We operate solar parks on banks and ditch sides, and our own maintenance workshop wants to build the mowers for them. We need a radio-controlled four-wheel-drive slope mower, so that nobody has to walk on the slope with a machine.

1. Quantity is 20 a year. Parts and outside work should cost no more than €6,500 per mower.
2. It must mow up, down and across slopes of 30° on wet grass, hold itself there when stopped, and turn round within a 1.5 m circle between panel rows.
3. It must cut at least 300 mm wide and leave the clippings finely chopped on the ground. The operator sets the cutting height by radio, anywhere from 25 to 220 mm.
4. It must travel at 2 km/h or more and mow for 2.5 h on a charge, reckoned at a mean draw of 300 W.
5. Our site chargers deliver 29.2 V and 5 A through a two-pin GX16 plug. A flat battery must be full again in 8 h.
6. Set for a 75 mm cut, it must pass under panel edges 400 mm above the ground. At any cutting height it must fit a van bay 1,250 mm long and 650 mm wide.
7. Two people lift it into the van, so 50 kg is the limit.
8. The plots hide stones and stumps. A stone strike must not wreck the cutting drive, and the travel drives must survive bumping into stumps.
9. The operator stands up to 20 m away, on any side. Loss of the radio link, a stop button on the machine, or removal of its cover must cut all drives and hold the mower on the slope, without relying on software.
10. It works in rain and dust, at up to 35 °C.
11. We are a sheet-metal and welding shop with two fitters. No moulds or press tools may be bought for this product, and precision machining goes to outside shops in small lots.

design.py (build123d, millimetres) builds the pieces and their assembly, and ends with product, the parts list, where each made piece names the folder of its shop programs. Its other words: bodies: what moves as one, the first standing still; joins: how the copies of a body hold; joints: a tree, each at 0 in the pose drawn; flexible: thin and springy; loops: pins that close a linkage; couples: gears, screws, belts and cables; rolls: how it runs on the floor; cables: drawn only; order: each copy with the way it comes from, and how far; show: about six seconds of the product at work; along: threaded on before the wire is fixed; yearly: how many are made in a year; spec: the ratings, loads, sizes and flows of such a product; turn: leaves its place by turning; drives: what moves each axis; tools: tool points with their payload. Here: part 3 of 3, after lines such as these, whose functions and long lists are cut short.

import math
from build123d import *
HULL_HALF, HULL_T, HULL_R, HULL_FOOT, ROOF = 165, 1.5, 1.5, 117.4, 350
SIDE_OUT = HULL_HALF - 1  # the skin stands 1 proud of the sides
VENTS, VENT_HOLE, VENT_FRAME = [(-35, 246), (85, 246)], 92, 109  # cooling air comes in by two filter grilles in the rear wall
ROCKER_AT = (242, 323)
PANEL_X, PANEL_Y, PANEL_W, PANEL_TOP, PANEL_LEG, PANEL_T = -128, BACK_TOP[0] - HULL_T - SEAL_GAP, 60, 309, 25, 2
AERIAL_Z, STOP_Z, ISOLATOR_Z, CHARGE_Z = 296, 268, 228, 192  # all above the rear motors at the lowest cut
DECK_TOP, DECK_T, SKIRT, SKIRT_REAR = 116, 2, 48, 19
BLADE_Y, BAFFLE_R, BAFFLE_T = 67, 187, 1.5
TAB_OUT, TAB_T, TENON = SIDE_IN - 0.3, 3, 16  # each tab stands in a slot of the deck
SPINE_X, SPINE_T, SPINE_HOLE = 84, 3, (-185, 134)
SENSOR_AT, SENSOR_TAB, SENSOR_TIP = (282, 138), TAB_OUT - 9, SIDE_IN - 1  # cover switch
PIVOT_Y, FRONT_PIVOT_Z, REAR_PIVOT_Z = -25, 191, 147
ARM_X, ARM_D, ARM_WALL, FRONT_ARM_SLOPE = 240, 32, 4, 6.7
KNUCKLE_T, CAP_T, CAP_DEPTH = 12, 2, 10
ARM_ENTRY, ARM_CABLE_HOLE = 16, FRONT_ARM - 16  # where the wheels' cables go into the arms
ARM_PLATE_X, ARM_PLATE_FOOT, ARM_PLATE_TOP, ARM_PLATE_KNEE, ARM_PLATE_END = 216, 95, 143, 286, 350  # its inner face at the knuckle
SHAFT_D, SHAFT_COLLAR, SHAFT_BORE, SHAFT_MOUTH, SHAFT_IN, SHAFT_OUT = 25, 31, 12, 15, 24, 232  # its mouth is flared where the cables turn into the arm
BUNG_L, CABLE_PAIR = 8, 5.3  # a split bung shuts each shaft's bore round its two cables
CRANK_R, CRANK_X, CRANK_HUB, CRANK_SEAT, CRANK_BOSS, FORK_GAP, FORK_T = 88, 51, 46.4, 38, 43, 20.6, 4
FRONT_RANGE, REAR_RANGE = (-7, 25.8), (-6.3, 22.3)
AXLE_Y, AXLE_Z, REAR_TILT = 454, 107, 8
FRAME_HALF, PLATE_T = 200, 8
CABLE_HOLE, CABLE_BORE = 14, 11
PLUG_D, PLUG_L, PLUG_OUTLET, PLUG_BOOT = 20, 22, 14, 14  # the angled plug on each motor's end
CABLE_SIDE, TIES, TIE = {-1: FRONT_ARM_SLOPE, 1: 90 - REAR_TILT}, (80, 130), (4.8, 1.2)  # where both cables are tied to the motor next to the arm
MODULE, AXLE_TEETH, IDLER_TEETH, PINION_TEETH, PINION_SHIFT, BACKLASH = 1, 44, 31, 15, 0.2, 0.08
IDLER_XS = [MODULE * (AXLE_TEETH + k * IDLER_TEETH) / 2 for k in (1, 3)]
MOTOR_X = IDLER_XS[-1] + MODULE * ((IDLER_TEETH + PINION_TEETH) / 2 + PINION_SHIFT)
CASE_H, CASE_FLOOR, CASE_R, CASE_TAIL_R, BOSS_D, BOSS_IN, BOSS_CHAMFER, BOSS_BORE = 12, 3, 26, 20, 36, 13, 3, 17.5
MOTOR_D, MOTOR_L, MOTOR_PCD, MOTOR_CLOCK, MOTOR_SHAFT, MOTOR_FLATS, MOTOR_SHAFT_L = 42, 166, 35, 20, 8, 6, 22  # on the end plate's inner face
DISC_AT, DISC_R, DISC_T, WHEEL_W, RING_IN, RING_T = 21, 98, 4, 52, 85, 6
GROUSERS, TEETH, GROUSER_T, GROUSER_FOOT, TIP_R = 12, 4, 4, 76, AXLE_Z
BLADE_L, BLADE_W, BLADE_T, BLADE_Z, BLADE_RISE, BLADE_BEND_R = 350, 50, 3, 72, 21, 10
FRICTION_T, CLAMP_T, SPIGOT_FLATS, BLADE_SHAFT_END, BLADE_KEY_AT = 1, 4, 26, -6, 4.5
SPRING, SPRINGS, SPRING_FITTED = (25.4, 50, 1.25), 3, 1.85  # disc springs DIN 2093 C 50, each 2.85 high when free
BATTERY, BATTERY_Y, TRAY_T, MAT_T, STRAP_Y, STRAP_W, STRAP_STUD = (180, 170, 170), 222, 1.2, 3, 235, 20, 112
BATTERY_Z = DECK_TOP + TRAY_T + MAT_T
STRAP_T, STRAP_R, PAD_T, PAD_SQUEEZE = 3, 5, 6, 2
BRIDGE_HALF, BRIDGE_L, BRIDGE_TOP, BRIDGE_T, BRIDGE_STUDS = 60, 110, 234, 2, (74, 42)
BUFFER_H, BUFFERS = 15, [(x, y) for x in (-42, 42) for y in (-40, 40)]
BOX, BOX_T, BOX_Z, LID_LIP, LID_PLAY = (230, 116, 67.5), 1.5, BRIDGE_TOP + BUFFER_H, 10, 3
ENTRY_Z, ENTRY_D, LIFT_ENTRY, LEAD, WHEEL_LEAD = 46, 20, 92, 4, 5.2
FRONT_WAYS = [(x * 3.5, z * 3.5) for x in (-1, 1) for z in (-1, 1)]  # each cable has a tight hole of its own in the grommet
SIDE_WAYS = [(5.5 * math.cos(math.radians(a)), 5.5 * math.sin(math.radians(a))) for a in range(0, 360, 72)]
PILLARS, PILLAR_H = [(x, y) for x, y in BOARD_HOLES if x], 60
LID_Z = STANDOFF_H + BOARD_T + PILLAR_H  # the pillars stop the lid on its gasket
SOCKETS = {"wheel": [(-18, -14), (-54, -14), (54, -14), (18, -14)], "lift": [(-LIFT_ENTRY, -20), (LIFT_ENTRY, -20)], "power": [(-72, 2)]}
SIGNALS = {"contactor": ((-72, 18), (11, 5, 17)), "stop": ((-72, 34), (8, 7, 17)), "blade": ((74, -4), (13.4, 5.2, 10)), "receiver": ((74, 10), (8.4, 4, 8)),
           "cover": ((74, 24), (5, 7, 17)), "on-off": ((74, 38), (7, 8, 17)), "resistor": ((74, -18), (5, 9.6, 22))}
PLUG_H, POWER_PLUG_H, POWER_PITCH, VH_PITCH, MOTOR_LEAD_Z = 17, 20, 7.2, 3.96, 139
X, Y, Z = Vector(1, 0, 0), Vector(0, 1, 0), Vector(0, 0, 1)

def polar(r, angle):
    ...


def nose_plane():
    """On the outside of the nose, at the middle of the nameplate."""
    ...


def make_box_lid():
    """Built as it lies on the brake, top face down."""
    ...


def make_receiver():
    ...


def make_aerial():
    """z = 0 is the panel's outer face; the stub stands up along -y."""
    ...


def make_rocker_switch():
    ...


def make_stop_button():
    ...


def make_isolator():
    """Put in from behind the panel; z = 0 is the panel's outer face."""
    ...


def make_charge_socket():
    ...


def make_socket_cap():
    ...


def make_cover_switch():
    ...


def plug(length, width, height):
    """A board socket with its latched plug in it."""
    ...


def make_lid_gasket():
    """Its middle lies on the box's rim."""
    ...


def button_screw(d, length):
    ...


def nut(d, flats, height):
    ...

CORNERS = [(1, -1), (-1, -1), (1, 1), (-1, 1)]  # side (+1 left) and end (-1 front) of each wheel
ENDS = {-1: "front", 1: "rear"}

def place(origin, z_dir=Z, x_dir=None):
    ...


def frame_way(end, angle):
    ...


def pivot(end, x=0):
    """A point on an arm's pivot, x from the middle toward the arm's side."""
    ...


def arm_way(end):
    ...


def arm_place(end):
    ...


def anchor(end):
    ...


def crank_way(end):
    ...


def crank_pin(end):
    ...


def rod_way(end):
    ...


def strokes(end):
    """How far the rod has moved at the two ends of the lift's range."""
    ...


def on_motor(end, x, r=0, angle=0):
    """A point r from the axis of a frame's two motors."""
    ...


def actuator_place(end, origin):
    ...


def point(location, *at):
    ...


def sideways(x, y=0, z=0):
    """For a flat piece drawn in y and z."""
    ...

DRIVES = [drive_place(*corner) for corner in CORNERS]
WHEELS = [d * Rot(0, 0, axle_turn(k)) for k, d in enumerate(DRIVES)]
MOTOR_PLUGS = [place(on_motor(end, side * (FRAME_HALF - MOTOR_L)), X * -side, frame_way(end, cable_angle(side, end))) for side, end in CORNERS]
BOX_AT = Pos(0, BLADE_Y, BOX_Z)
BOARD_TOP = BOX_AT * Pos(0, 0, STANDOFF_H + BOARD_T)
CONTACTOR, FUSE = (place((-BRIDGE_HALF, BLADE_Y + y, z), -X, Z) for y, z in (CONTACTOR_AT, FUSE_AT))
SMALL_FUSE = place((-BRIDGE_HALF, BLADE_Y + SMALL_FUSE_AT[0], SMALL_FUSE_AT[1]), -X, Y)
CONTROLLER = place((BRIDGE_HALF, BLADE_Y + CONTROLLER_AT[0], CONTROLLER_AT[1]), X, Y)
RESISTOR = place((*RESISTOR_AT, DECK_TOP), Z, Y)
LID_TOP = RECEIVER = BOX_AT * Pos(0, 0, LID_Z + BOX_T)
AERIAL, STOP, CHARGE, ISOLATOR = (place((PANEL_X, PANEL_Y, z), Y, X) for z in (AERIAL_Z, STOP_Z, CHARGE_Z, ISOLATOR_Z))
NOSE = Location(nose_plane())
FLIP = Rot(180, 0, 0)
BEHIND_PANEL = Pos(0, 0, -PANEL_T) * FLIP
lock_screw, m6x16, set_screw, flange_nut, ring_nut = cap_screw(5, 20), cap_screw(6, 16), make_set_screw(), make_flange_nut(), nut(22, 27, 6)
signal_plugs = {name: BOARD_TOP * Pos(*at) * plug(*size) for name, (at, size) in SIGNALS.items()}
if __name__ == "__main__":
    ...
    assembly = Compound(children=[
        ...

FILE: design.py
        signal_plugs["receiver"],  # Receiver plug-1
        signal_plugs["cover"],  # Cover plug-1
        signal_plugs["on-off"],  # On-off plug-1
        signal_plugs["resistor"],  # Resistor plug-1
        BOARD_TOP * Pos(*SOCKETS["power"][0]) * plug(15, 8, POWER_PLUG_H),  # Power plug-1
        LID_TOP * FLIP * make_box_lid(),  # Box lid-1
        BOX_AT * Pos(0, 0, LID_Z) * make_lid_gasket(),  # Lid gasket-1
        *[LID_TOP * Pos(*at) * button_screw(3, 8) for at in PILLARS],  # Lid screw
        RECEIVER * make_receiver(),  # Receiver-1
        place((SENSOR_TIP, *SENSOR_AT), X) * make_cover_switch(),  # Cover switch-1
        *[place((SENSOR_TAB + side * TAB_T / 2, *SENSOR_AT), X * side) * nut(12, 17, 4) for side in (-1, 1)],  # Cover switch nut
        sideways(SIDE_OUT, *ROCKER_AT) * make_rocker_switch(),  # Rocker switch-1
        STOP * make_stop_button(),  # Stop button-1
        ISOLATOR * make_isolator(),  # Isolator-1
        *[at * ring_nut for at in (STOP * BEHIND_PANEL, ISOLATOR)],  # Panel nut
        CHARGE * make_charge_socket(),  # Charging socket-1
        CHARGE * make_socket_cap(),  # Socket cap-1
        CHARGE * BEHIND_PANEL * nut(16, 19, 3),  # Socket nut-1
        AERIAL * make_aerial(),  # Aerial-1
        AERIAL * BEHIND_PANEL * nut(6.35, 8, 2),  # Aerial nut-1
    ])

# ---- Cables

def cable(d, finish, *stations):
    """Straight runs between the stations, with bends of 3.3 diameters; a body's name holds for the stations after it."""
    body, points, through = "deck", [], []
    for station in stations:
        if isinstance(station, str):
            body = station
        else:
            points.append((body, Vector(station)))
    ways = [(b[1] - a[1]).normalized() for a, b in zip(points, points[1:])]
    for (body, p), before, after in zip(points, ways[:1] + ways, ways + ways[-1:]):
        lead = 3.3 * d * math.tan(math.radians(before.get_angle(after)) / 2)
        through += [[body, list(p - before * lead), list(before)], [body, list(p + after * lead), list(after)]] if lead > 0.5 else [[body, list(p), list(after)]]
    return {"d": d, "finish": finish, "through": through}


def to_socket(at, high=PLUG_H):
    """The corner above a socket of the board, and the top of its plug."""
    return Vector(at[0], BLADE_Y + at[1], BOX_Z + ENTRY_Z), point(BOARD_TOP, *at, high)


def from_box(at, side, way, high=PLUG_H):
    """From a socket out through one hole of the grommet in the box's side."""
    dy, dz = SIDE_WAYS[way]
    return (*to_socket(at, high)[::-1], *(Vector(side * x, BLADE_Y + dy, BOX_Z + ENTRY_Z + side * dz) for x in (100, 138 + side * dz)))


def alongside(points, offset):
    """The line that runs beside a bent line, and starts offset from it."""
    points, line = [Vector(p) for p in points], []
    ways = [(b - a).normalized() for a, b in zip(points, points[1:])]
    for p, before, after in zip(points, ways[:1] + ways, ways + ways[-1:]):
        offset = offset - before * (offset.dot(before + after) / before.dot(before + after))
        line.append(p + offset)
    return line


def from_signal(name, side, way, dx=0, dy=0):
    (x, y), (_, _, high) = SIGNALS[name]
    return from_box((x + dx, y + dy), side, way, high)


def wheel_cable(k):
    """From the motor's plug along the motor next to the arm, down the arm, through the hollow pivot shaft, where it twists, and up to the board."""
    side, end = CORNERS[k]
    arm, top, entry, x = arm_place(end), ARM_PLATE_TOP + 3, BOX_Z + ENTRY_Z, end * FRONT_WAYS[-1][0]
    tied = [on_motor(end, end * along, (MOTOR_D + WHEEL_LEAD) / 2, CABLE_SIDE[end]) for along in (TIES[0] - 8, TIES[1] + 8)]
    if end < 0:  # round the end plate's tail, and up behind the knuckle
        _, low, far = (arm.inverse() * Pos(tied[-1])).position
        inside = ARM_X - FRAME_HALF + 13
        knee = [point(arm, *p) for p in ((inside, low, far), (inside, low, ARM_CABLE_HOLE), (0, low, ARM_CABLE_HOLE), (0, 6.5, ARM_CABLE_HOLE), (0, 6.5, 140))]
    else:  # along the top of the arm plate
        knee = [(TIES[1] + 30, tied[-1].Y, top), (FRAME_HALF - 12, tied[-1].Y, top), (FRAME_HALF - 4, 290, top), (ARM_X, 240, REAR_PIVOT_Z), point(arm, 0, 0, 180)]
    on_arm = [*tied, *knee, point(arm, -6.5, 0, 70), pivot(end, ARM_X + 6.5), pivot(end, SHAFT_IN + 30)]
    *line, foot, _, last = alongside(on_arm + [(x, PIVOT_Y, pivot(end).Z), (x, PIVOT_Y, entry), (x, 22, entry)], frame_way(end, CABLE_SIDE[end] + 90) * (CABLE_PAIR / 2 * side))
    dz = math.copysign(FRONT_WAYS[-1][1], last.Z - entry)
    return cable(WHEEL_LEAD, "black rubber", ENDS[end] + " arm", *(point(MOTOR_PLUGS[k], r, 0, PLUG_OUTLET) for r in (PLUG_BOOT, PLUG_BOOT + 22)), *line,
                 "deck", foot, (x, PIVOT_Y - dz, entry + dz), (x, 24, entry + dz), *to_socket(SOCKETS["wheel"][k]))


def lift_cable(end):
    at, x, out = actuator_place(end, anchor(end)), end * LIFT_ENTRY, end * (SPINE_X + 20)
    return cable(LEAD, "black rubber", ENDS[end] + " actuator", point(at, -44, 0, 8), point(at, -44, 0, -7), "deck", (end * (SPINE_X - 6), *SPINE_HOLE), (out, *SPINE_HOLE), (out, -95, SPINE_HOLE[1]),
                 (x, -45, BOX_Z + ENTRY_Z), *to_socket(SOCKETS["lift"][end > 0]))


POST_Y, POST_Z = BATTERY_Y - 62, BATTERY_Z + BATTERY[2] + 10
POWER_X, POWER_Y = SOCKETS["power"][0]
RED, BLACK, GREY = "red plastic", "black rubber", "grey plastic"
CABLES = [
    *[wheel_cable(k) for k in range(4)], *[lift_cable(end) for end in ENDS],
    cable(7, RED, (-69, POST_Y, POST_Z - 4), (-118, POST_Y, POST_Z - 4), (-118, POST_Y, 199), point(FUSE, 14, 0, 58), point(FUSE, 14, 0, 26)),
    cable(7, RED, point(FUSE, -14, 0, 26), point(FUSE, -14, 0, 79), point(ISOLATOR, -11, 0, -80), point(ISOLATOR, -11, 0, -39)),
    cable(7, RED, point(ISOLATOR, 11, 0, -39), point(ISOLATOR, 11, 0, -90), (-122, 180, 150), (-130, 90, 150), point(CONTACTOR, -11, -10, 74), point(CONTACTOR, -11, -10, 46)),
    cable(7, RED, point(CONTACTOR, 11, -10, 46), point(CONTACTOR, 11, -10, 88), (-148, 129.5, 236), (130, 129.5, 236), point(CONTROLLER, 28, 0, 70), point(CONTROLLER, 28, 0, 34)),
    cable(7, BLACK, (69, POST_Y, POST_Z - 4), (120, POST_Y, POST_Z - 4), (120, POST_Y, 167), point(CONTROLLER, 28, -18, 60), point(CONTROLLER, 28, -18, 34)),
    cable(8, BLACK, (50, BLADE_Y, MOTOR_LEAD_Z), (135, BLADE_Y, MOTOR_LEAD_Z), point(CONTROLLER, -28, 0, 75), point(CONTROLLER, -28, 0, 34)),
    cable(LEAD, RED, point(CONTACTOR, 11, -14.5, 43), point(CONTACTOR, 11, -30, 43), point(CONTACTOR, -56.5, -30, 43), point(SMALL_FUSE, -14, 7, 43), point(SMALL_FUSE, -14, 7, 26)),
    cable(LEAD, RED, *from_box((POWER_X - POWER_PITCH / 2, POWER_Y), -1, 2, POWER_PLUG_H), (-156, 62, 240), point(SMALL_FUSE, 14, 7, 96), point(SMALL_FUSE, 14, 7, 26)),
    cable(LEAD, BLACK, *from_box((POWER_X + POWER_PITCH / 2, POWER_Y), -1, 3, POWER_PLUG_H), (-141, BLADE_Y + 20, POST_Z + 18), (-141, POST_Y, POST_Z + 18), (60, POST_Y, POST_Z + 18), (60, POST_Y, POST_Z)),
    cable(2.5, RED, point(CONTACTOR, -15.5, -10, 44), point(CONTACTOR, -36, -10, 44), point(SMALL_FUSE, -14, -7, 44), point(SMALL_FUSE, -14, -7, 26)),
    cable(LEAD, RED, *from_signal("contactor", -1, 0, 2, -1.5), (-140, 76, 180), point(SMALL_FUSE, 14, -7, 86), point(SMALL_FUSE, 14, -7, 26)),
    cable(LEAD, GREY, *from_signal("contactor", -1, 1, -2, 1.5), point(CONTACTOR, 11, 10, 66), point(CONTACTOR, 11, 10, 46)),
    cable(LEAD, GREY, *from_signal("stop", -1, 4), (-145, 170, STOP_Z), point(STOP, 0, 0, -85), point(STOP, 0, 0, -47)),
    cable(LEAD, GREY, *from_signal("blade", 1, 4), point(CONTROLLER, -28, 18, 60), point(CONTROLLER, -28, 18, 34)),
    cable(LEAD, GREY, *from_signal("receiver", 1, 3), point(RECEIVER, 135, -4.5, 6), point(RECEIVER, 20, -4.5, 6)),
    cable(LEAD, GREY, *from_signal("cover", 1, 0), (145, 185, 205), (106, SENSOR_AT[0], 180), (106, *SENSOR_AT), (SENSOR_TIP - 40, *SENSOR_AT)),
    cable(LEAD, BLACK, *from_signal("resistor", 1, 2), (141, -40, 250), point(RESISTOR, 30, 0, 80), point(RESISTOR, 30, 0, 32)),
    # long enough for the hull to come off before its blade terminals are pulled
    cable(LEAD, GREY, *from_signal("on-off", 1, 1), (154, 110, 280), (154, 130, 170), (154, 205, 170), (150, 225, 270), (122, ROCKER_AT[0], 290), (122, *ROCKER_AT), (SIDE_OUT - 17.1, *ROCKER_AT)),
    cable(2.5, BLACK, point(RECEIVER, -20, 0, 6), point(RECEIVER, -90, 0, 6), (-110, 150, 332), point(AERIAL, 0, 0, -50), point(AERIAL, 0, 0, -10)),
    # this too is long enough for the hull to come off before its plug is pulled from the receiver
    cable(2.5, BLACK, point(RECEIVER, -10, -12, 6), point(RECEIVER, -10, -45, 6), (-128, -25, 326), (-128, -60, 235), (-128, -140, 190), (-118, -150, 225), point(NOSE, -60, 0, -18), point(NOSE, 0, 0, -18), point(NOSE, 0, 0, -4)),
    cable(5, BLACK, (60, BATTERY_Y + 62, POST_Z), (60, BATTERY_Y + 62, POST_Z + 18), (-105, 256, POST_Z + 18), (-105, 256, 214), point(CHARGE, 0, 0, -56), point(CHARGE, 0, 0, -18)),
]

# ---- The product

PAINT = "#2d3944 paint"
NAMES = ["front left", "front right", "rear left", "rear right"]
WHEEL_MOTOR = ("sealed DC planetary gear motor 42 mm, IP65, 24 V 140 W 7 A, 36:1, 195 rpm, 5.5 N m, 9.5 N m peak at 12 A, shaft with two flats, "
               "Hall encoder, 24 V 0.15 A spring brake of 0.2 N m, and a keyed socket")
BLADE_MOTOR = "brushless mower motor 24 V 600 W, 3000 rpm, 1.9 N m, cooled through by its own fan with 8 l/s, potted windings with thermistor, Hall sensors, sealed bearings and shaft seal"
RIVET = "blind rivet 3.2 x 6, dome, aluminium, grip 1.5 to 3.5"
ACTUATOR = "electric linear actuator 24 V 2.5 A, 3000 N, 6000 N static, 4.5 mm/s, stroke 50, self-locking, adjustable end switches and potentiometer"


def made(name, material, finish, *threads):
    return {name: {"folder": name.lower().replace(" ", "_"), "material": material, "finish": finish, **({"threads": list(threads)} if threads else {})}}


def unit(name, material, finish, grams, *threads, **more):
    return {"bought": name, "material": material, "finish": finish, "grams": grams, **({"threads": list(threads)} if threads else {}), **more}


def thread(d, pitch, start, end, male=False):
    return {"male": male, "d": d, "pitch": pitch, "from": list(start), "to": list(end)}


def n(name, *numbers):
    return [f"{name}-{k}" for k in numbers or (1,)]


def of(name, k, count=1):
    """The copies that belong to the k-th wheel or arm, each of which has count of them."""
    return n(name, *range(k * count + 1, (k + 1) * count + 1))


def joined(how, first, others):
    return [[first, other, how] for other in others]


def put(copies, way, travel):
    return {"put": [copies] if isinstance(copies, str) else copies, "from": list(Vector(way)), "travel": travel}


def each(copies, ways, travel):
    return [put(copy, way, travel) for copy, way in zip(copies, ways)]


def group(name, first, *steps):
    return {"group": name, "steps": [{"put": first}, *steps]}


def frame_copies(j):
    return [c for name in ("End plate", "Free end plate", "Motor tube", "Lower tube", "Rail") for c in of(name, j)] + of("Motor plug", j, 2) + of("Cable tie", j, 2)


def case_copies(k):
    counts = {"Gearcase": 1, "Gear cover": 1, "Wheel motor": 1, "Idler pin": 2, "Case dowel": 1, "Axle seal": 1, "Bearing outer ring": 2, "Pinion bearing outer ring": 2,
              "Motor screw": 4, "Cover screw": 6, "Drive screw": 3}
    return [c for name, count in counts.items() for c in of(name, k, count)]


def arm_copies(j):
    singles = ("Arm cap", "Pivot shaft", "Crank key", "Crank hub", "Crank screw", "Circlip", "Shaft bung")
    return frame_copies(j) + case_copies(2 * j) + case_copies(2 * j + 1) + [c for name in singles for c in of(name, j)] + of("Crank plate", j, 2) + n("Clevis pin", 2 * j + 2) + n("E-clip", 2 * j + 2)


def wheel_copies(k):
    return [c for name in ("Axle", "Hub", "Lock sleeve", "Lock screw", "Wheel disc", "Wheel ring") for c in of(name, k)] + of("Bearing inner ring", k, 2) + of("Grouser", k, GROUSERS)


def frame_steps(j):
    """After the end plate on the arm's side."""
    return [put(of(name, j), X * (1 - 2 * j), 30) for name in ("Motor tube", "Lower tube", "Rail", "Free end plate")]


def motor_steps(j):
    """Both motors of an axle frame come down behind its rail, and slide outward into the end plates."""
    end, steps = 2 * j - 1, []
    for k in (2 * j, 2 * j + 1):
        out = X * CORNERS[k][0]
        steps += [{"put": of("Wheel motor", k) + of("Wheel motor shaft", k), "path": [list(-out * 40), list(frame_way(end, 60) * 35), list(Z * 200)]}, put(of("Motor screw", k, 4), out, 25)]
    return [*steps, *each(of("Motor plug", j, 2), (-X, X), 12), {"put": of("Cable tie", j, 2), "in_place": "tied"}]


def drive_steps(k):
    """The bearings are pressed on by their inner rings, and go into the case with their shafts. The pinion's outer one follows the idlers, with the pinion backed through the case's spigot."""
    out, (inner, outer) = X * CORNERS[k][0], zip(of("Bearing inner ring", k, 2), of("Bearing outer ring", k, 2))
    small_inner, small_outer = zip(of("Pinion bearing inner ring", k, 2), of("Pinion bearing outer ring", k, 2))
    idlers = (2 * k, 2 * k + 1)
    return [*[group(f"idler {i + 1}", of("Idler", i), put(of("Idler bush", i), out, 15)) for i in idlers],
            group(f"pinion {k + 1}", of("Pinion", k), put(list(small_inner), -out, 10)),
            group(f"axle {k + 1}", of("Axle", k), put(list(inner), -out, 15), put(list(outer), out, 35)),
            group(f"cover {k + 1}", of("Gear cover", k), put(of("Axle seal", k), out, 15)),
            group(f"drive {k + 1}", of("Gearcase", k), put(of("Idler pin", k, 2) + of("Case dowel", k), out, 20), put(f"@pinion {k + 1}", out, 20), *[put(f"@idler {i + 1}", out, 20) for i in idlers],
                  put(list(small_outer), out, 10), put(f"@axle {k + 1}", out, 30), put(f"@cover {k + 1}", out, 35), put(of("Cover screw", k, 6), out, 20)),
            put(f"@drive {k + 1}", out, 30), {"put": of("Drive screw", k, 3), "path": [list(-out * 25), list(frame_way(CORNERS[k][1], 0) * -120)]}]


def wheel_steps(k):
    out, lock = X * CORNERS[k][0], WHEELS[k].x_axis.direction
    return [group(f"wheel {k + 1}", of("Hub", k), put(of("Wheel disc", k), -out, 10), put(of("Grouser", k, GROUSERS), out, 15), put(of("Wheel ring", k), out, 15)),
            put(f"@wheel {k + 1}", out, 35), put(of("Lock sleeve", k), lock, 10), put(of("Lock screw", k), lock, 25)]


def lift_steps(j):
    end = 2 * j - 1
    inward, crank = X * -end, crank_way(end)
    return [put(of("Crank key", j), crank, 10),
            group(f"crank {j + 1}", of("Crank hub", j), put(n("Crank plate", 2 * j + 1), inward, 20), put(n("Crank plate", 2 * j + 2), -inward, 20)),
            {"put": [f"@crank {j + 1}"], "path": [list(inward * (CRANK_X - 0.4)), list(Z * 150)]}, put(of("Circlip", j), inward, 8), put(of("Crank screw", j), crank, 15)]


def actuator_steps(j):
    end = 2 * j - 1
    return [put(of("Actuator", j) + of("Actuator rod", j), Z, 120), put(of("Clevis pin", j, 2), X * -end, 35), *each(of("E-clip", j, 2), [Z * -end] * 2, 15)]


STEEL, STRONG_STEEL, SHEET, ALLOY, ALLOY_SHEET, GEAR_STEEL = "mild steel S235", "structural steel S355", "steel DC01", "aluminium 6061-T6", "aluminium 5052-H32", "case-hardening steel 16MnCr5"
DECK_WELDS = ["Baffle-1", "Doubler-1", "Pivot stand-1", "Spine-1", "Spine-2", "Arm lug-1", "Battery tray-1", "Switch tab-1", "Switch panel-1", *n("Front tab", 1, 2), *n("Rear tab", 1, 2), *of("Weld screw", 0, 8)]
ENTRIES = n("Wheel grommet") + n("Lift grommet", 1, 2) + n("Box grommet", 1, 2)
PLUGS = of("Wheel plug", 0, 4) + of("Lift plug", 0, 2) + [f"{name.capitalize()} plug-1" for name in SIGNALS] + n("Power plug")

product = {
    "name": "Radio-controlled four-wheel-drive slope mower",
    "yearly": 20,
    "pieces": {
        **{name: entry for piece in (
            *[made(name, ALLOY_SHEET, PAINT) for name in ("Hull skin", "Left side", "Right side", "Battery strap")], made("Nameplate", "PC", PAINT), made("Battery tray", SHEET, PAINT),
            *[made(name, STEEL, PAINT) for name in ("Deck", "Baffle", "Doubler", "Pivot stand", "Spine", "Pivot housing", "Anchor tube", "Anchor ear", "Arm lug", "Front tab", "Rear tab", "Switch tab", "Switch panel",
                                                   "Motor tube", "Lower tube", "Rail", "Gusset", "Rear gusset")],
            *[made(name, STRONG_STEEL, PAINT) for name in ("End plate", "Free end plate", "Front arm tube", "Rear arm tube", "Front knuckle", "Rear knuckle", "Arm plate", "Pivot shaft")],
            made("Crank hub", STRONG_STEEL, "zinc steel"), made("Crank plate", STEEL, "zinc steel"), *[made(name, "steel C45", "zinc steel") for name in ("Blade carrier", "Spring seat")],
            *[made(name, "wear steel 450 HB", "black paint") for name in ("Blade", "Blade washer")],
            *[made(name, GEAR_STEEL, "steel") for name in ("Idler", "Pinion")], made("Axle", GEAR_STEEL, "zinc steel"), made("Idler pin", "alloy steel 42CrMo4", "steel"),
            *[made(name, ALLOY, "aluminium") for name in ("Gearcase", "Hub")], made("Gear cover", ALLOY, PAINT),
            *[made(name, ALLOY_SHEET, "aluminium") for name in ("Wheel disc", "Wheel ring", "Grouser", "Bridge", "Control box", "Box lid")],
            made("Battery mat", "rubber EPDM", "black rubber"), made("Control board", "FR4", "green plastic")) for name, entry in piece.items()},
        "Wheel motor": unit(WHEEL_MOTOR, "steel", "black paint", 930, thread(16, 0.75, (0, 0, -MOTOR_L), (0, 0, -MOTOR_L - 8), True),
                            *[thread(4, 0.7, polar(MOTOR_PCD / 2, a), polar(MOTOR_PCD / 2, a) - Z * 10) for a in range(0, 360, 90)]),
        "Wheel motor shaft": unit(WHEEL_MOTOR, "steel", "steel", 12),
        "Blade motor": unit(BLADE_MOTOR, "aluminium", "black paint", 1900),
        "Blade motor shaft": unit(BLADE_MOTOR, "steel C45", "steel", 200, thread(10, 1.5, (0, 0, BLADE_SHAFT_END), (0, 0, BLADE_SHAFT_END + 22))),
        "Actuator": unit(ACTUATOR, "aluminium and zinc", "aluminium", 800),
        "Actuator rod": unit(ACTUATOR, "stainless steel", "chrome", 200),
        "Battery": unit("LiFePO4 battery 25.6 V 30 Ah, 100 A, 150 A for 10 s, with BMS protection, thermistor, terminal boots and a fused one-way charging port", "ABS", "black plastic", 6400),
        "Contactor": unit("DC contactor 100 A, coil 24 V 0.15 A", "PA6", "black plastic", 130),
        "Fuse holder": unit("MIDI fuse holder with 80 A fuse, 32 V", "PA6", "black plastic", 40),
        "Control fuse holder": unit("two-way blade fuse holder with 3 A and 40 A fuses, 32 V", "PA6", "black plastic", 35),
        "Brake resistor": unit("brake resistor 6.8 ohm 100 W in a sealed aluminium case", "aluminium", "aluminium", 130),
        "Blade controller": unit("brushless motor controller 24 V 30 A, 60 A peak, potted, which lowers its current from 110 C at the motor's thermistor, and brakes by shorting the windings, on command and when its supply is cut", "aluminium", "blackened aluminium", 240),
        "Receiver": unit("diversity radio control receiver 2.4 GHz 5 V with two aerial sockets, serial output and one pulse channel that stops when the link is lost", "ABS", "black plastic", 15),
        "Aerial": unit("right-angle stub aerial 2.4 GHz on a bulkhead SMA socket", "brass", "black plastic", 14, thread(6.35, 0.7, (0, 0, 0), (0, 0, -10), True)),
        "Nose aerial": unit("self-adhesive flat aerial 2.4 GHz, 40 x 26, with a plug on its lead", "FR4", "black plastic", 4),
        "Vent grille": unit(f"snap-in filter grille {VENT_FRAME} x {VENT_FRAME} for a {VENT_HOLE} x {VENT_HOLE} cut-out, IP54, with rain louvres and a washable mat", "ASA", "black plastic", 60),
        "Aerial nut": unit("SMA nut 1/4-36", "brass", "brass", 0.4, thread(6.35, 0.7, (0, 0, 0), (0, 0, 2))),
        "Rocker switch": {"bought": "SWITCH rocker", "finish": "black plastic"},
        "Stop button": unit("emergency stop button 22 mm, 40 mm head, twist release, 2 NC", "PA6", "red plastic", 56, thread(22, 1.5, (0, 0, 0), (0, 0, -13), True)),
        "Isolator": unit("battery isolator switch 22 mm, 32 V 100 A, with key", "PA6", "red plastic", 110, thread(22, 1.5, (0, 0, -PANEL_T), (0, 0, 10), True)),
        "Panel nut": unit("panel nut M22 x 1.5", "PA6", "black plastic", 3, thread(22, 1.5, (0, 0, 0), (0, 0, 6))),
        "Charging socket": unit("GX16 panel socket, 2 pins, 7 A", "zinc", "chrome", 14, thread(16, 1, (0, 0, 0), (0, 0, -11), True)),
        "Socket cap": unit("push-on sealing cap for a GX16 socket", "rubber", "black rubber", 2),
        "Socket nut": unit("panel nut M16 x 1", "brass", "chrome", 3, thread(16, 1, (0, 0, 0), (0, 0, 3))),
        "Cover switch": unit("inductive proximity switch M12 x 1, two-wire, 24 V 200 mA, 4 mm on steel and 2 mm on aluminium", "brass", "chrome", 22, thread(12, 1, (0, 0, 0), (0, 0, -35), True)),
        "Cover switch nut": unit("panel nut M12 x 1", "brass", "chrome", 4, thread(12, 1, (0, 0, 0), (0, 0, 4))),
        "Motor plug": unit("right-angle screw-locked plug M16 x 0.75, keyed, 4 ways of 7 A and 6 of 1 A, IP67, overmoulded", "TPU", "black rubber", 14, thread(16, 0.75, (0, 0, 0), (0, 0, 8))),
        "Cable tie": unit("cable tie 4.8 x 200, UV-stable", "PA6", "black plastic", 1.2, flexible=True),
        "Wheel plug": unit("Micro-Fit 3.0 socket and keyed plug, 10 ways, 8.5 A", "PA6", "black plastic", 3.5),
        "Lift plug": unit("Micro-Fit 3.0 socket and keyed plug, 6 ways, 8.5 A", "PA6", "black plastic", 2.5),
        **{name: unit(f"{kind} socket and keyed plug, {ways}", "PA6", finish, grams) for name, kind, ways, finish, grams in (
            ("Contactor plug", "Micro-Fit 3.0 single-row", "3 ways, 8.5 A", "black plastic", 1.8), ("Stop plug", "Micro-Fit 3.0", "4 ways, 8.5 A", "black plastic", 2),
            ("Blade plug", "JST XH", "5 ways, 3 A", "white plastic", 1), ("Receiver plug", "JST PH", "4 ways, 2 A", "white plastic", 0.5),
            ("Cover plug", "Micro-Fit 3.0", "2 ways, 8.5 A", "black plastic", 1.2), ("On-off plug", "JST VH", "2 ways, 10 A", "white plastic", 1.5),
            ("Resistor plug", "Mini-Fit Jr", "2 ways, 9 A", "white plastic", 2.5))},
        "Power plug": unit("XT60 board socket and keyed plug, 2 ways, 30 A", "PA6", "yellow plastic", 7),
        **{name: unit("sealed ball bearing 6903-2RS C3, 17 x 30 x 7", "bearing steel 100Cr6", "steel", grams) for name, grams in (("Bearing inner ring", 6), ("Bearing outer ring", 12))},
        **{name: unit("sealed ball bearing 6801-2RS, 12 x 21 x 5", "bearing steel 100Cr6", "steel", grams) for name, grams in (("Pinion bearing inner ring", 2), ("Pinion bearing outer ring", 4))},
        "Axle seal": unit("rotary shaft seal 17 x 25 x 4, type A, nbr", "rubber", "black rubber", 3),
        "Idler bush": unit("wrapped composite bush 10 x 12 x 8", "bronze and PTFE", "bronze", 2),
        "Pivot bush": unit("flanged plain bush 25 x 28 x 21.5, flange 35, plastic", "PA6", "dark grey plastic", 4.5),
        "Friction washer": unit("fibre friction washer 30.5 x 60 x 1", "phenolic laminate", "brown plastic", 3),
        "Disc spring": unit("disc spring DIN 2093 C, 50 x 25.4 x 1.25, 2.85 high when free, 1460 N at 1.85, zinc flake", "spring steel", "zinc steel", 14),
        "Lock sleeve": unit("round spacer M5 x 5, plain, outside 10, zinc-plated", "steel", "zinc steel", 2.2),
        "Arm cap": unit("ribbed tube plug for a round tube 32 x 4", "LDPE", "#2d3944 plastic", 3),
        "Pillar": unit("hexagon spacer M3 x 60, male and female, 5.5 across flats", "brass", "chrome", 13, thread(3, 0.5, (0, 0, 0), (0, 0, -6), True), thread(3, 0.5, (0, 0, PILLAR_H), (0, 0, PILLAR_H - 9))),
        "Lid screw": unit("button head sealing screw M3 x 8, with O-ring, hexagon socket", "stainless steel", "steel", 0.7, thread(3, 0.5, (0, 0, 0), (0, 0, -8), True)),
        "Crank key": unit("parallel key DIN6885 A 8 x 7 x 45, steel C45", "steel C45", "bright steel", 19),
        "Blade key": unit("parallel key DIN6885 A 6 x 6 x 18, steel C45", "steel C45", "bright steel", 4.7),
        "Circlip": unit("shaft circlip DIN 471 25 x 1.2, groove 23.9 x 1.3", "spring steel", "blackened spring steel", 1.9, flexible=True),
        "Clevis pin": unit("clevis pin 10 x 33 with clip groove, zinc-plated", "free-cutting steel", "zinc steel", 24),
        "E-clip": {"bought": "DIN6799 8", "flexible": True},
        "Weld screw": unit("projection weld screw M6 x 14, flat head 14, steel 4.8, bare", STEEL, "steel", 5.5, thread(6, 1, (0, 0, 1.5), (0, 0, 14), True)),
        "Stud nut": unit("serrated flange nut DIN6923 M6, zinc-plated", "steel", "zinc steel", 3.4, thread(6, 1, (0, 0, 0), (0, 0, 6))),
        "Buffer": unit("rubber buffer mount 15 x 15 M4, stud 10 mm and tapped hole", "rubber and steel", "black rubber", 7.6, thread(4, 0.7, (0, 0, 0), (0, 0, -10), True), thread(4, 0.7, (0, 0, BUFFER_H), (0, 0, BUFFER_H - 5))),
        "Rivet body": unit(RIVET, "aluminium AlMg3.5", PAINT, 0.16, set=True),
        "Rivet mandrel": unit(RIVET, "mild steel", "zinc steel", 0.18, set=True),
        "Hull gasket": unit("self-adhesive EPDM foam strip 5 x 2", "foam", "black rubber", 3),
        **{name: unit("self-adhesive EPDM foam strip 5 x 3", "foam", "black rubber", 1) for name in ("Left notch seal", "Right notch seal", "Panel seal", "Lid gasket")},
        "Drain valve": unit("duckbill drain grommet for an 8 mm hole, 2 mm wall", "rubber", "black rubber", 0.5),
        "Shaft bung": unit(f"split sealing insert for a {SHAFT_BORE} mm bore, 2 x {WHEEL_LEAD} mm cable", "rubber", "black rubber", 1),
        "Strap pad": unit(f"self-adhesive EPDM foam strip {STRAP_W} x {PAD_T}", "foam", "black rubber", 4),
        "Roof patch": unit("self-adhesive EPDM sealing disc 22 x 1", "rubber", "black rubber", 0.4),
        **{name: unit(f"rubber grommet for a {CABLE_HOLE} mm hole, {t} mm wall", "rubber", "black rubber", 1.5) for name, t in (("Bridge grommet", BRIDGE_T), ("Spine grommet", SPINE_T))},
        **{name: unit(f"split sealing grommet for a {ARM_ENTRY} mm hole, {t} mm wall, 2 x {WHEEL_LEAD} mm cable", "rubber", "black rubber", 2.5)
           for name, t in (("Arm grommet", ARM_WALL), ("Knuckle grommet", KNUCKLE_T))},
        **{name: unit(f"sealing cable entry IP66 for a {ENTRY_D} mm hole, {BOX_T} mm wall, {ways} x {d} mm cable", "rubber", "black rubber", 2.5) for name, ways, d in (
            ("Wheel grommet", len(FRONT_WAYS), WHEEL_LEAD), ("Lift grommet", 1, LEAD), ("Box grommet", len(SIDE_WAYS), LEAD))},
        **{name: {"bought": size} for name, size in (
            ("Rear hull screw", "ISO7380 M5x10"), ("Hull nut", "CLINCH M5"), ("Small hull nut", "CLINCH M4"), ("Bridge nut", "CLINCH M4"), ("Hull washer", "ISO7089 M5"), ("Standoff", "STANDOFF M3x8"),
            ("Case dowel", "ISO2338 3x14"), ("Crank screw", "ISO4026 M6x8"), ("Motor screw", "ISO10642 M4x16"),
            ("Cover screw", "ISO10642 M3x16"), ("Lock screw", "ISO4762 M5x20"), ("Blade motor screw", "ISO4762 M6x16"), ("Blade bolt", "ISO4017 M10x30"), ("Unit screw", "ISO7380 M4x8"),
            ("Box screw", "ISO7380 M4x6"), ("Board screw", "ISO7380 M3x6"), ("Drive screw", "ISO7380 M5x16"))},
        "Front hull screw": {"bought": "ISO4762 M5x10", "finish": "zinc steel"},
        "Small hull screw": {"bought": "ISO7380 M4x8", "finish": "blackened steel"},
        "Frame bolt": {"bought": "ISO7380 M8x20", "finish": "blackened steel"},
    },
    "bodies": {
        "deck": ["Deck-1"],
        "front arm": arm_copies(0) + ["Front arm tube-1", "Front knuckle-1", "Gusset-1", "Arm grommet-1"],
        "rear arm": arm_copies(1) + ["Rear arm tube-1", "Rear knuckle-1", "Rear gusset-1", "Knuckle grommet-1", "Arm plate-1", "Frame bolt-1"],
        **{f"{end} actuator": of("Actuator", j) for j, end in enumerate(ENDS.values())},
        **{f"{end} rod": of("Actuator rod", j) for j, end in enumerate(ENDS.values())},
        **{f"{name} wheel": wheel_copies(k) for k, name in enumerate(NAMES)},
        **{f"{name} idler {i + 1}": of("Idler", 2 * k + i) + of("Idler bush", 2 * k + i) for k, name in enumerate(NAMES) for i in (0, 1)},
        **{f"{name} pinion": of("Pinion", k) + of("Wheel motor shaft", k) + of("Pinion bearing inner ring", k, 2) for k, name in enumerate(NAMES)},
        "blade": ["Blade motor shaft-1", "Blade key-1", "Blade carrier-1", *n("Friction washer", 1, 2), "Blade-1", "Blade washer-1", *of("Disc spring", 0, SPRINGS), "Spring seat-1", "Blade bolt-1"],
    },
    # Tabs, stand and switch panel are welded on their inner sides, clear of the hull and its gasket
    # Each hub is welded to its disc on the outer side only, clear of the gear cover
    # Screws in the drives, hubs, cranks, blade and blade motor go in with medium threadlocker
    # Gearcases are packed with grease; they, their covers and the motors are bedded on liquid sealant, and so are the nameplate's rivets
    "joins": [  # steel is MAG-welded, the hull and the wheels TIG-welded; clinch nuts and standoffs are locked by the sheet that flows into their undercut
        *joined("weld", "Deck-1", DECK_WELDS), *joined("weld", "Pivot stand-1", n("Spine", 1, 2) + n("Pivot housing", 1, 2)),
        *joined("weld", "Anchor tube-1", n("Spine", 1, 2) + of("Anchor ear", 0, 4)), *joined("weld", "Hull skin-1", ["Left side-1", "Right side-1"]),
        *joined("glue", "Nameplate-1", ["Hull skin-1", "Nose aerial-1"]),  # elastic adhesive all round seals the window behind the nameplate
        *joined("snap", "Hull skin-1", n("Vent grille", 1, 2)),
        *[join for j in (0, 1) for join in (
            [f"Spine-{j + 1}", f"Pivot housing-{j + 1}", "weld"], *joined("press", f"Pivot housing-{j + 1}", of("Pivot bush", j, 2)),
            *joined("press", f"Front tab-{j + 1}", n("Hull nut", 2 * j + 1) + of("Small hull nut", j)), [f"Rear tab-{j + 1}", f"Hull nut-{2 * j + 2}", "press"],
            *[[plate, f"{name}-{j + 1}", "weld"] for plate in of("End plate", j) + of("Free end plate", j) for name in ("Motor tube", "Lower tube", "Rail")],
            *joined("weld", f"Crank hub-{j + 1}", of("Crank plate", j, 2)), [f"Pivot shaft-{j + 1}", f"Circlip-{j + 1}", "snap"], [f"Pivot shaft-{j + 1}", f"Shaft bung-{j + 1}", "press"],
            *joined("weld", ("Gusset-1", "Rear gusset-1")[j], of("End plate", j) + of("Lower tube", j)), *joined("tie", f"Wheel motor-{j + 2}", of("Cable tie", j, 2)),
            [f"Spine-{j + 1}", f"Spine grommet-{j + 1}", "snap"])],
        *joined("weld", "Front arm tube-1", ["Pivot shaft-1", "Front knuckle-1"]), ["Front knuckle-1", "End plate-1", "weld"],
        *joined("weld", "Rear arm tube-1", ["Pivot shaft-2", "Rear knuckle-1"]), *joined("weld", "Arm plate-1", ["Rear knuckle-1", "End plate-2", "Rear gusset-1"]),
        ["Front arm tube-1", "Arm cap-1", "press"], ["Rear arm tube-1", "Arm cap-2", "press"], ["Charging socket-1", "Socket cap-1", "press"],
        ["Front arm tube-1", "Arm grommet-1", "snap"], ["Rear knuckle-1", "Knuckle grommet-1", "snap"], ["Bridge-1", "Bridge grommet-1", "snap"], ["Left side-1", "Rocker switch-1", "snap"],
        *[[f"Rivet body-{k}", f"Rivet mandrel-{k}", "press"] for k in (1, 2)],  # the set body holds the mandrel's stub
        *[join for k in range(4) for join in (
            *joined("press", f"Gearcase-{k + 1}", of("Idler pin", k, 2) + of("Case dowel", k)), [f"Gear cover-{k + 1}", f"Axle seal-{k + 1}", "press"],
            *joined("press", f"Axle-{k + 1}", of("Bearing inner ring", k, 2)), *joined("press", f"Pinion-{k + 1}", of("Pinion bearing inner ring", k, 2)),
            *[[gear, bush, "press"] for gear, bush in zip(of("Idler", k, 2), of("Idler bush", k, 2))],
            *joined("weld", f"Wheel disc-{k + 1}", of("Hub", k) + of("Grouser", k, GROUSERS)), *joined("weld", f"Wheel ring-{k + 1}", of("Grouser", k, GROUSERS)),
            [f"Clevis pin-{k + 1}", f"E-clip-{k + 1}", "snap"])],
        *joined("press", "Bridge-1", of("Bridge nut", 0, 12)), *joined("press", "Control box-1", of("Standoff", 0, 6)),
        *joined("snap", "Deck-1", of("Drain valve", 0, 4)), *joined("snap", "Control box-1", ENTRIES), *joined("solder", "Control board-1", PLUGS),  # only the sockets are soldered, and the plugs come out of them
        *joined("glue", "Hull skin-1", of("Roof patch", 0, 6)), ["Deck-1", "Hull gasket-1", "glue"], ["Battery tray-1", "Battery mat-1", "glue"], ["Battery strap-1", "Strap pad-1", "glue"],
        *joined("glue", "Pivot stand-1", ["Left notch seal-1", "Right notch seal-1"]), ["Switch panel-1", "Panel seal-1", "glue"], ["Box lid-1", "Lid gasket-1", "glue"],
        ["Box lid-1", "Receiver-1", "glue"],  # on foam tape
    ],
    "joints": [
        *[joint for end, name in ENDS.items() for joint in (
            {"name": f"{name} lift", "type": "hinge", "on": "deck", "moves": f"{name} arm", "at": list(pivot(end, 110)), "axis": [-end, 0, 0], "range": list(REAR_RANGE if end > 0 else FRONT_RANGE)},
            {"name": f"{name} actuator swing", "type": "hinge", "on": "deck", "moves": f"{name} actuator", "at": list(anchor(end)), "axis": [1, 0, 0]},
            {"name": f"{name} stroke", "type": "slide", "on": f"{name} actuator", "moves": f"{name} rod", "at": list(anchor(end)), "axis": list(rod_way(end)), "range": strokes(end)})],
        *[{"name": f"{name} {part}", "type": "hinge", "on": f"{name.split()[0]} arm", "moves": f"{name} {part}", "at": list(point(at, x, 0, CASE_H / 2)), "axis": [1, 0, 0]}
          for name, at in zip(NAMES, DRIVES) for part, x in zip(("wheel", "idler 1", "idler 2", "pinion"), (0, *IDLER_XS, MOTOR_X))],
        {"name": "blade", "type": "hinge", "on": "deck", "moves": "blade", "at": [0, BLADE_Y, DECK_TOP], "axis": [0, 0, -1]},
    ],
    "loops": [{"between": [f"{name} rod", f"{name} arm"], "at": list(crank_pin(end)), "axis": [1, 0, 0]} for end, name in ENDS.items()],
    "couples": [couple for k, name in enumerate(NAMES) for couple in (
        {"follows": f"{name} idler 1", "drive": f"{name} wheel", "ratio": -AXLE_TEETH / IDLER_TEETH, "between": of("Idler", 2 * k) + of("Axle", k)},
        {"follows": f"{name} idler 2", "drive": f"{name} idler 1", "ratio": -1, "between": of("Idler", k, 2)[::-1]},
        {"follows": f"{name} pinion", "drive": f"{name} idler 2", "ratio": -IDLER_TEETH / PINION_TEETH, "between": of("Pinion", k) + of("Idler", 2 * k + 1)})],
    "drives": [
        # 5.5 and 9.5 N m x 44 / 15 x 0.87, at 195 x 15 / 44 rpm: 2.7 km/h at the rated torque
        *[{"joint": f"{name} wheel", "by": of("Wheel motor", k) + of("Wheel motor shaft", k), "rated": 14, "peak": 24, "speed": 398, "brake": True} for k, name in enumerate(NAMES)],
        # 3000 N on the crank's least lever of 73 mm, less the bushes' friction; the brake is the actuator's self-locking screw
        *[{"joint": f"{name} lift", "by": of("Actuator", j) + of("Actuator rod", j), "rated": 210, "peak": 210, "speed": 3, "brake": True} for j, name in enumerate(ENDS.values())],
        {"joint": "blade", "by": ["Blade motor-1", "Blade motor shaft-1"], "rated": 1.9, "peak": 3.8, "speed": 18000},
    ],
    "tools": [{"on": "Blade-1", "at": [0, BLADE_Y, BLADE_Z], "payload_kg": 0}],
    "rolls": {"along": [0, -1, 0], "wheels": [[f"{name} wheel", *of("Grouser", k, GROUSERS)] for k, name in enumerate(NAMES)]},
    # Rails: battery 25.6 V, 100 A, through an 80 A fuse and the isolator (10 mm2); 61 A with every drive at its rating, 110 A for seconds with every drive at its peak.
    #   Drive rail 25.6 V behind the contactor: blade controller 28 A, 56 peak (10 mm2); control board J1, 28 A while driving, 54 peak, through a 40 A fuse at the contactor (4 mm2).
    #   Control rail 25.6 V: from the contactor's live stud through a 3 A fuse (0.75 mm2), J8, F1, 2 A, and the on-off switch (J13). Either rail feeds 5 V 1 A (U8) and 3.3 V 0.1 A (U9).
    #   Safe rail 25.6 V, 0.8 A: from the control rail through the stop button's second contact (J9) and both contacts of K1. It alone feeds the brakes and the contactor's coil.
    # Wheel motors 7 A: bridges U1 to U4, which limit them to 12 A. Their brakes, 24 V 0.15 A: safe rail, a 0.3 A resettable fuse each, MOSFET Q1. Their encoders, 5 V, behind a fifth such fuse: U7.
    #   One cable each, 4 x 0.5 and 6 x 0.08 mm2, with two cores and two pins for each pole of the motor, from J2 to J5 to the sealed plug on the motor's end.
    # Actuators 2.5 A: bridges U5 and U6, which limit them to 3 A; their potentiometers, 3.3 V: U7. One 5-core cable each, to J6 and J7.
    # Blade motor, its Hall sensors and its thermistor: the blade controller, whose throttle and brake come from J10, and which reports speed and heat there.
    # Receiver, 5 V: J11, with a coaxial lead to each aerial. The upright one at the rear and the one behind the nameplate together see every heading.
    # Stop chain: control rail, the stop button's first contact (J9), cover switch (J12), coil of K1, Q3 and Q4. Timer U12 holds Q3 only while the receiver sends pulses, U13 holds Q4 only while U7 does.
    #   Any of them drops the safe rail without firmware: the contactor opens and the brakes close, whatever the motors generate.
    # The safe rail charges the drive rail through 68 ohm before Q2 closes the contactor (coil 0.15 A, J8). Above 31 V, U11 and Q5 load the drive rail with the brake resistor, 4.6 A (J14).
    # Charging socket, 29.2 V 5 A: straight to the battery's charging port.
    # Cooling: the blade motor's fan draws air in by the two grilles, past the battery, the control box and the blade controller, and blows it out under the deck.
    # The arms' cables are threaded once, with the arm caps off and bare contacts at the board's end.
    "cables": CABLES,
    "order": [  # each weldment is drilled and coated before its bushes, clinch nuts, grommets and seals go in
        {"put": ["Deck-1"]}, put("Baffle-1", -Z, 60), put("Doubler-1", Z, 20), put("Battery tray-1", Z, 20), put(of("Weld screw", 0, 8), -Z, 65),
        group("inner frame", ["Anchor tube-1"], *each(n("Anchor ear", 2, 1, 3, 4), (-X, -X, X, X), 65), *each(n("Spine", 1, 2), (-X, X), 20), put("Pivot stand-1", Y, 70), *each(n("Pivot housing", 1, 2), (-X, X), 110)),
        put("@inner frame", Z, 30), put(n("Front tab", 1, 2) + n("Rear tab", 1, 2) + ["Switch tab-1", "Switch panel-1", "Arm lug-1"], Z, 30),
        put(n("Hull nut", 1, 2) + n("Small hull nut", 1), -X, 10), put(n("Hull nut", 3, 4) + n("Small hull nut", 2), X, 10),
        *each(of("Pivot bush", 0, 4), (-X, X, X, -X), 25), *each(n("Spine grommet", 1, 2), (-X, X), 12), put("Hull gasket-1", Z, 120),
        *each(("Left notch seal-1", "Right notch seal-1", "Panel seal-1"), (X, -X, Y), 10), put(of("Drain valve", 0, 4), Z, 15),
        group("front arm", ["End plate-1"], *frame_steps(0), put("Gusset-1", -Z, 20), put("Front knuckle-1", -X, 20), put("Front arm tube-1", -arm_way(-1), 20), put("Pivot shaft-1", X, 15),
              put("Arm grommet-1", arm_way(-1).cross(-X), 12), put("Arm cap-1", -arm_way(-1), 15)),
        put("@front arm", -X, 150), *lift_steps(0),
        group("rear arm", ["End plate-2"], *frame_steps(1), put("Rear gusset-1", -Z, 20), put("Arm plate-1", -Y, 70), put("Frame bolt-1", X, 30), put("Rear knuckle-1", -Y, 20), put("Rear arm tube-1", -Y, 20), put("Pivot shaft-2", -X, 15),
              put("Knuckle grommet-1", Y, 18), put("Arm cap-2", -arm_way(1), 15)),

        {**put("@rear arm", X, 150), "turn": {"at": list(pivot(1)), "axis": [1, 0, 0], "angle": 45}}, *lift_steps(1),  # it goes in swung up, clear of the deck
        *motor_steps(0), *motor_steps(1), *[step for k in range(4) for step in drive_steps(k)], *each(n("Shaft bung", 1, 2), (X, -X), 12), *actuator_steps(0), *actuator_steps(1),
        put(["Blade motor-1", "Blade motor shaft-1"], Z, 60), put(of("Blade motor screw", 0, 4), Z, 110),
        group("bridge", ["Bridge-1"], put(of("Bridge nut", 0, 6), X, 10), put(n("Bridge nut", 7, 8), -X, 10), put(of("Bridge nut", 2, 4), -Z, 10), put("Bridge grommet-1", X, 10), put(of("Buffer", 0, 4), Z, 15)),
        put("@bridge", Z, 120), put("Brake resistor-1", Z, 20), put(n("Stud nut", 1, 2, 3, 4, 7, 8), Z, 15),
        put(["Contactor-1", "Fuse holder-1", "Control fuse holder-1"], -X, 20), put(of("Unit screw", 0, 6), -X, 15), put("Blade controller-1", X, 20), put(n("Unit screw", 7, 8), X, 15),
        group("box", ["Control box-1"], put(of("Standoff", 0, 6), -Z, 12), *each(ENTRIES, (-Y, -Y, -Y, -X, X), 10)),
        put("@box", Z, 30), put(of("Box screw", 0, 4), Z, 80),
        group("board", ["Control board-1"], put(PLUGS, Z, 15)), put("@board", Z, 75), put(n("Board screw", 1, 2) + of("Pillar", 0, 4), Z, 75),
        group("lid", ["Box lid-1"], put("Lid gasket-1", -Z, 15)), put("@lid", Z, 20), put(of("Lid screw", 0, 4), Z, 12), put("Receiver-1", Z, 10),
        put("Cover switch-1", -X, 16), put("Cover switch nut-1", -X, 36), put("Cover switch nut-2", X, 15),
        {"put": ["Isolator-1"], "path": [[0, -60, 0], [0, 0, 200]]}, put("Panel nut-2", Y, 35),
        put(["Aerial-1", "Stop button-1", "Charging socket-1"], Y, 50), put("Socket cap-1", Y, 15), put(["Aerial nut-1", "Panel nut-1", "Socket nut-1"], -Y, 55),
        put("Battery mat-1", Z, 30), put("Battery-1", Z, 210), group("strap", ["Battery strap-1"], put("Strap pad-1", -Z, 10)), put("@strap", Z, 200), put(n("Stud nut", 5, 6), Z, 15),
        *[step for k in range(4) for step in wheel_steps(k)],
        put("Blade key-1", X, 10), put("Blade carrier-1", -Z, 30), put("Friction washer-1", -Z, 12), put("Blade-1", -Z, 25), put("Friction washer-2", -Z, 10), put("Blade washer-1", -Z, 15),
        *each(of("Disc spring", 0, SPRINGS)[::-1], [-Z] * SPRINGS, 10), put("Spring seat-1", -Z, 10), put("Blade bolt-1", -Z, 35),
        group("hull", ["Hull skin-1"], put("Left side-1", X, 15), put("Right side-1", -X, 15), put("Nameplate-1", nose_plane().z_dir, 10), *[put(of("Rivet body", k) + of("Rivet mandrel", k), nose_plane().z_dir, 14) for k in (0, 1)],
              put("Nose aerial-1", -nose_plane().z_dir, 10), put(n("Vent grille", 1, 2), Y, 10), put(of("Roof patch", 0, 6), -Z, 10), put("Rocker switch-1", X, 25)),
        put("@hull", Z, 240), *each((n("Hull washer", 1, 2), n("Hull washer", 3, 4)), (X, -X), 10), *[put([f"{name} hull screw-{k}" for name in ("Front", "Small", "Rear")], way, 15) for k, way in ((1, X), (2, -X))],
    ],
    "show": [
        {"move": {"blade": 1440, "roll": 600}, "seconds": 2, "steady": True},
        {"move": {"front lift": FRONT_RANGE[0], "rear lift": REAR_RANGE[0], "blade": 2160}, "seconds": 1},
        {"move": {"blade": 3600, "roll": 0}, "seconds": 2, "steady": True},
        {"move": {"front lift": 0, "blade": 4140}, "seconds": 0.7},
        {"move": {"rear lift": 0, "blade": 4680}, "seconds": 0.7},
    ],
    "spec": {"size": [2 * (FRAME_HALF + PLATE_T + DISC_AT + WHEEL_W), 2 * (AXLE_Y + TIP_R), ROOF], "grams": 42000,
             "volts": 25.6, "watts": 300, "run_hours": 2.5,  # the mean power while mowing
             "loads": [{"joint": "front lift", "newton_metres": 55}, {"joint": "rear lift", "newton_metres": 80}]},  # the deck's weight
}
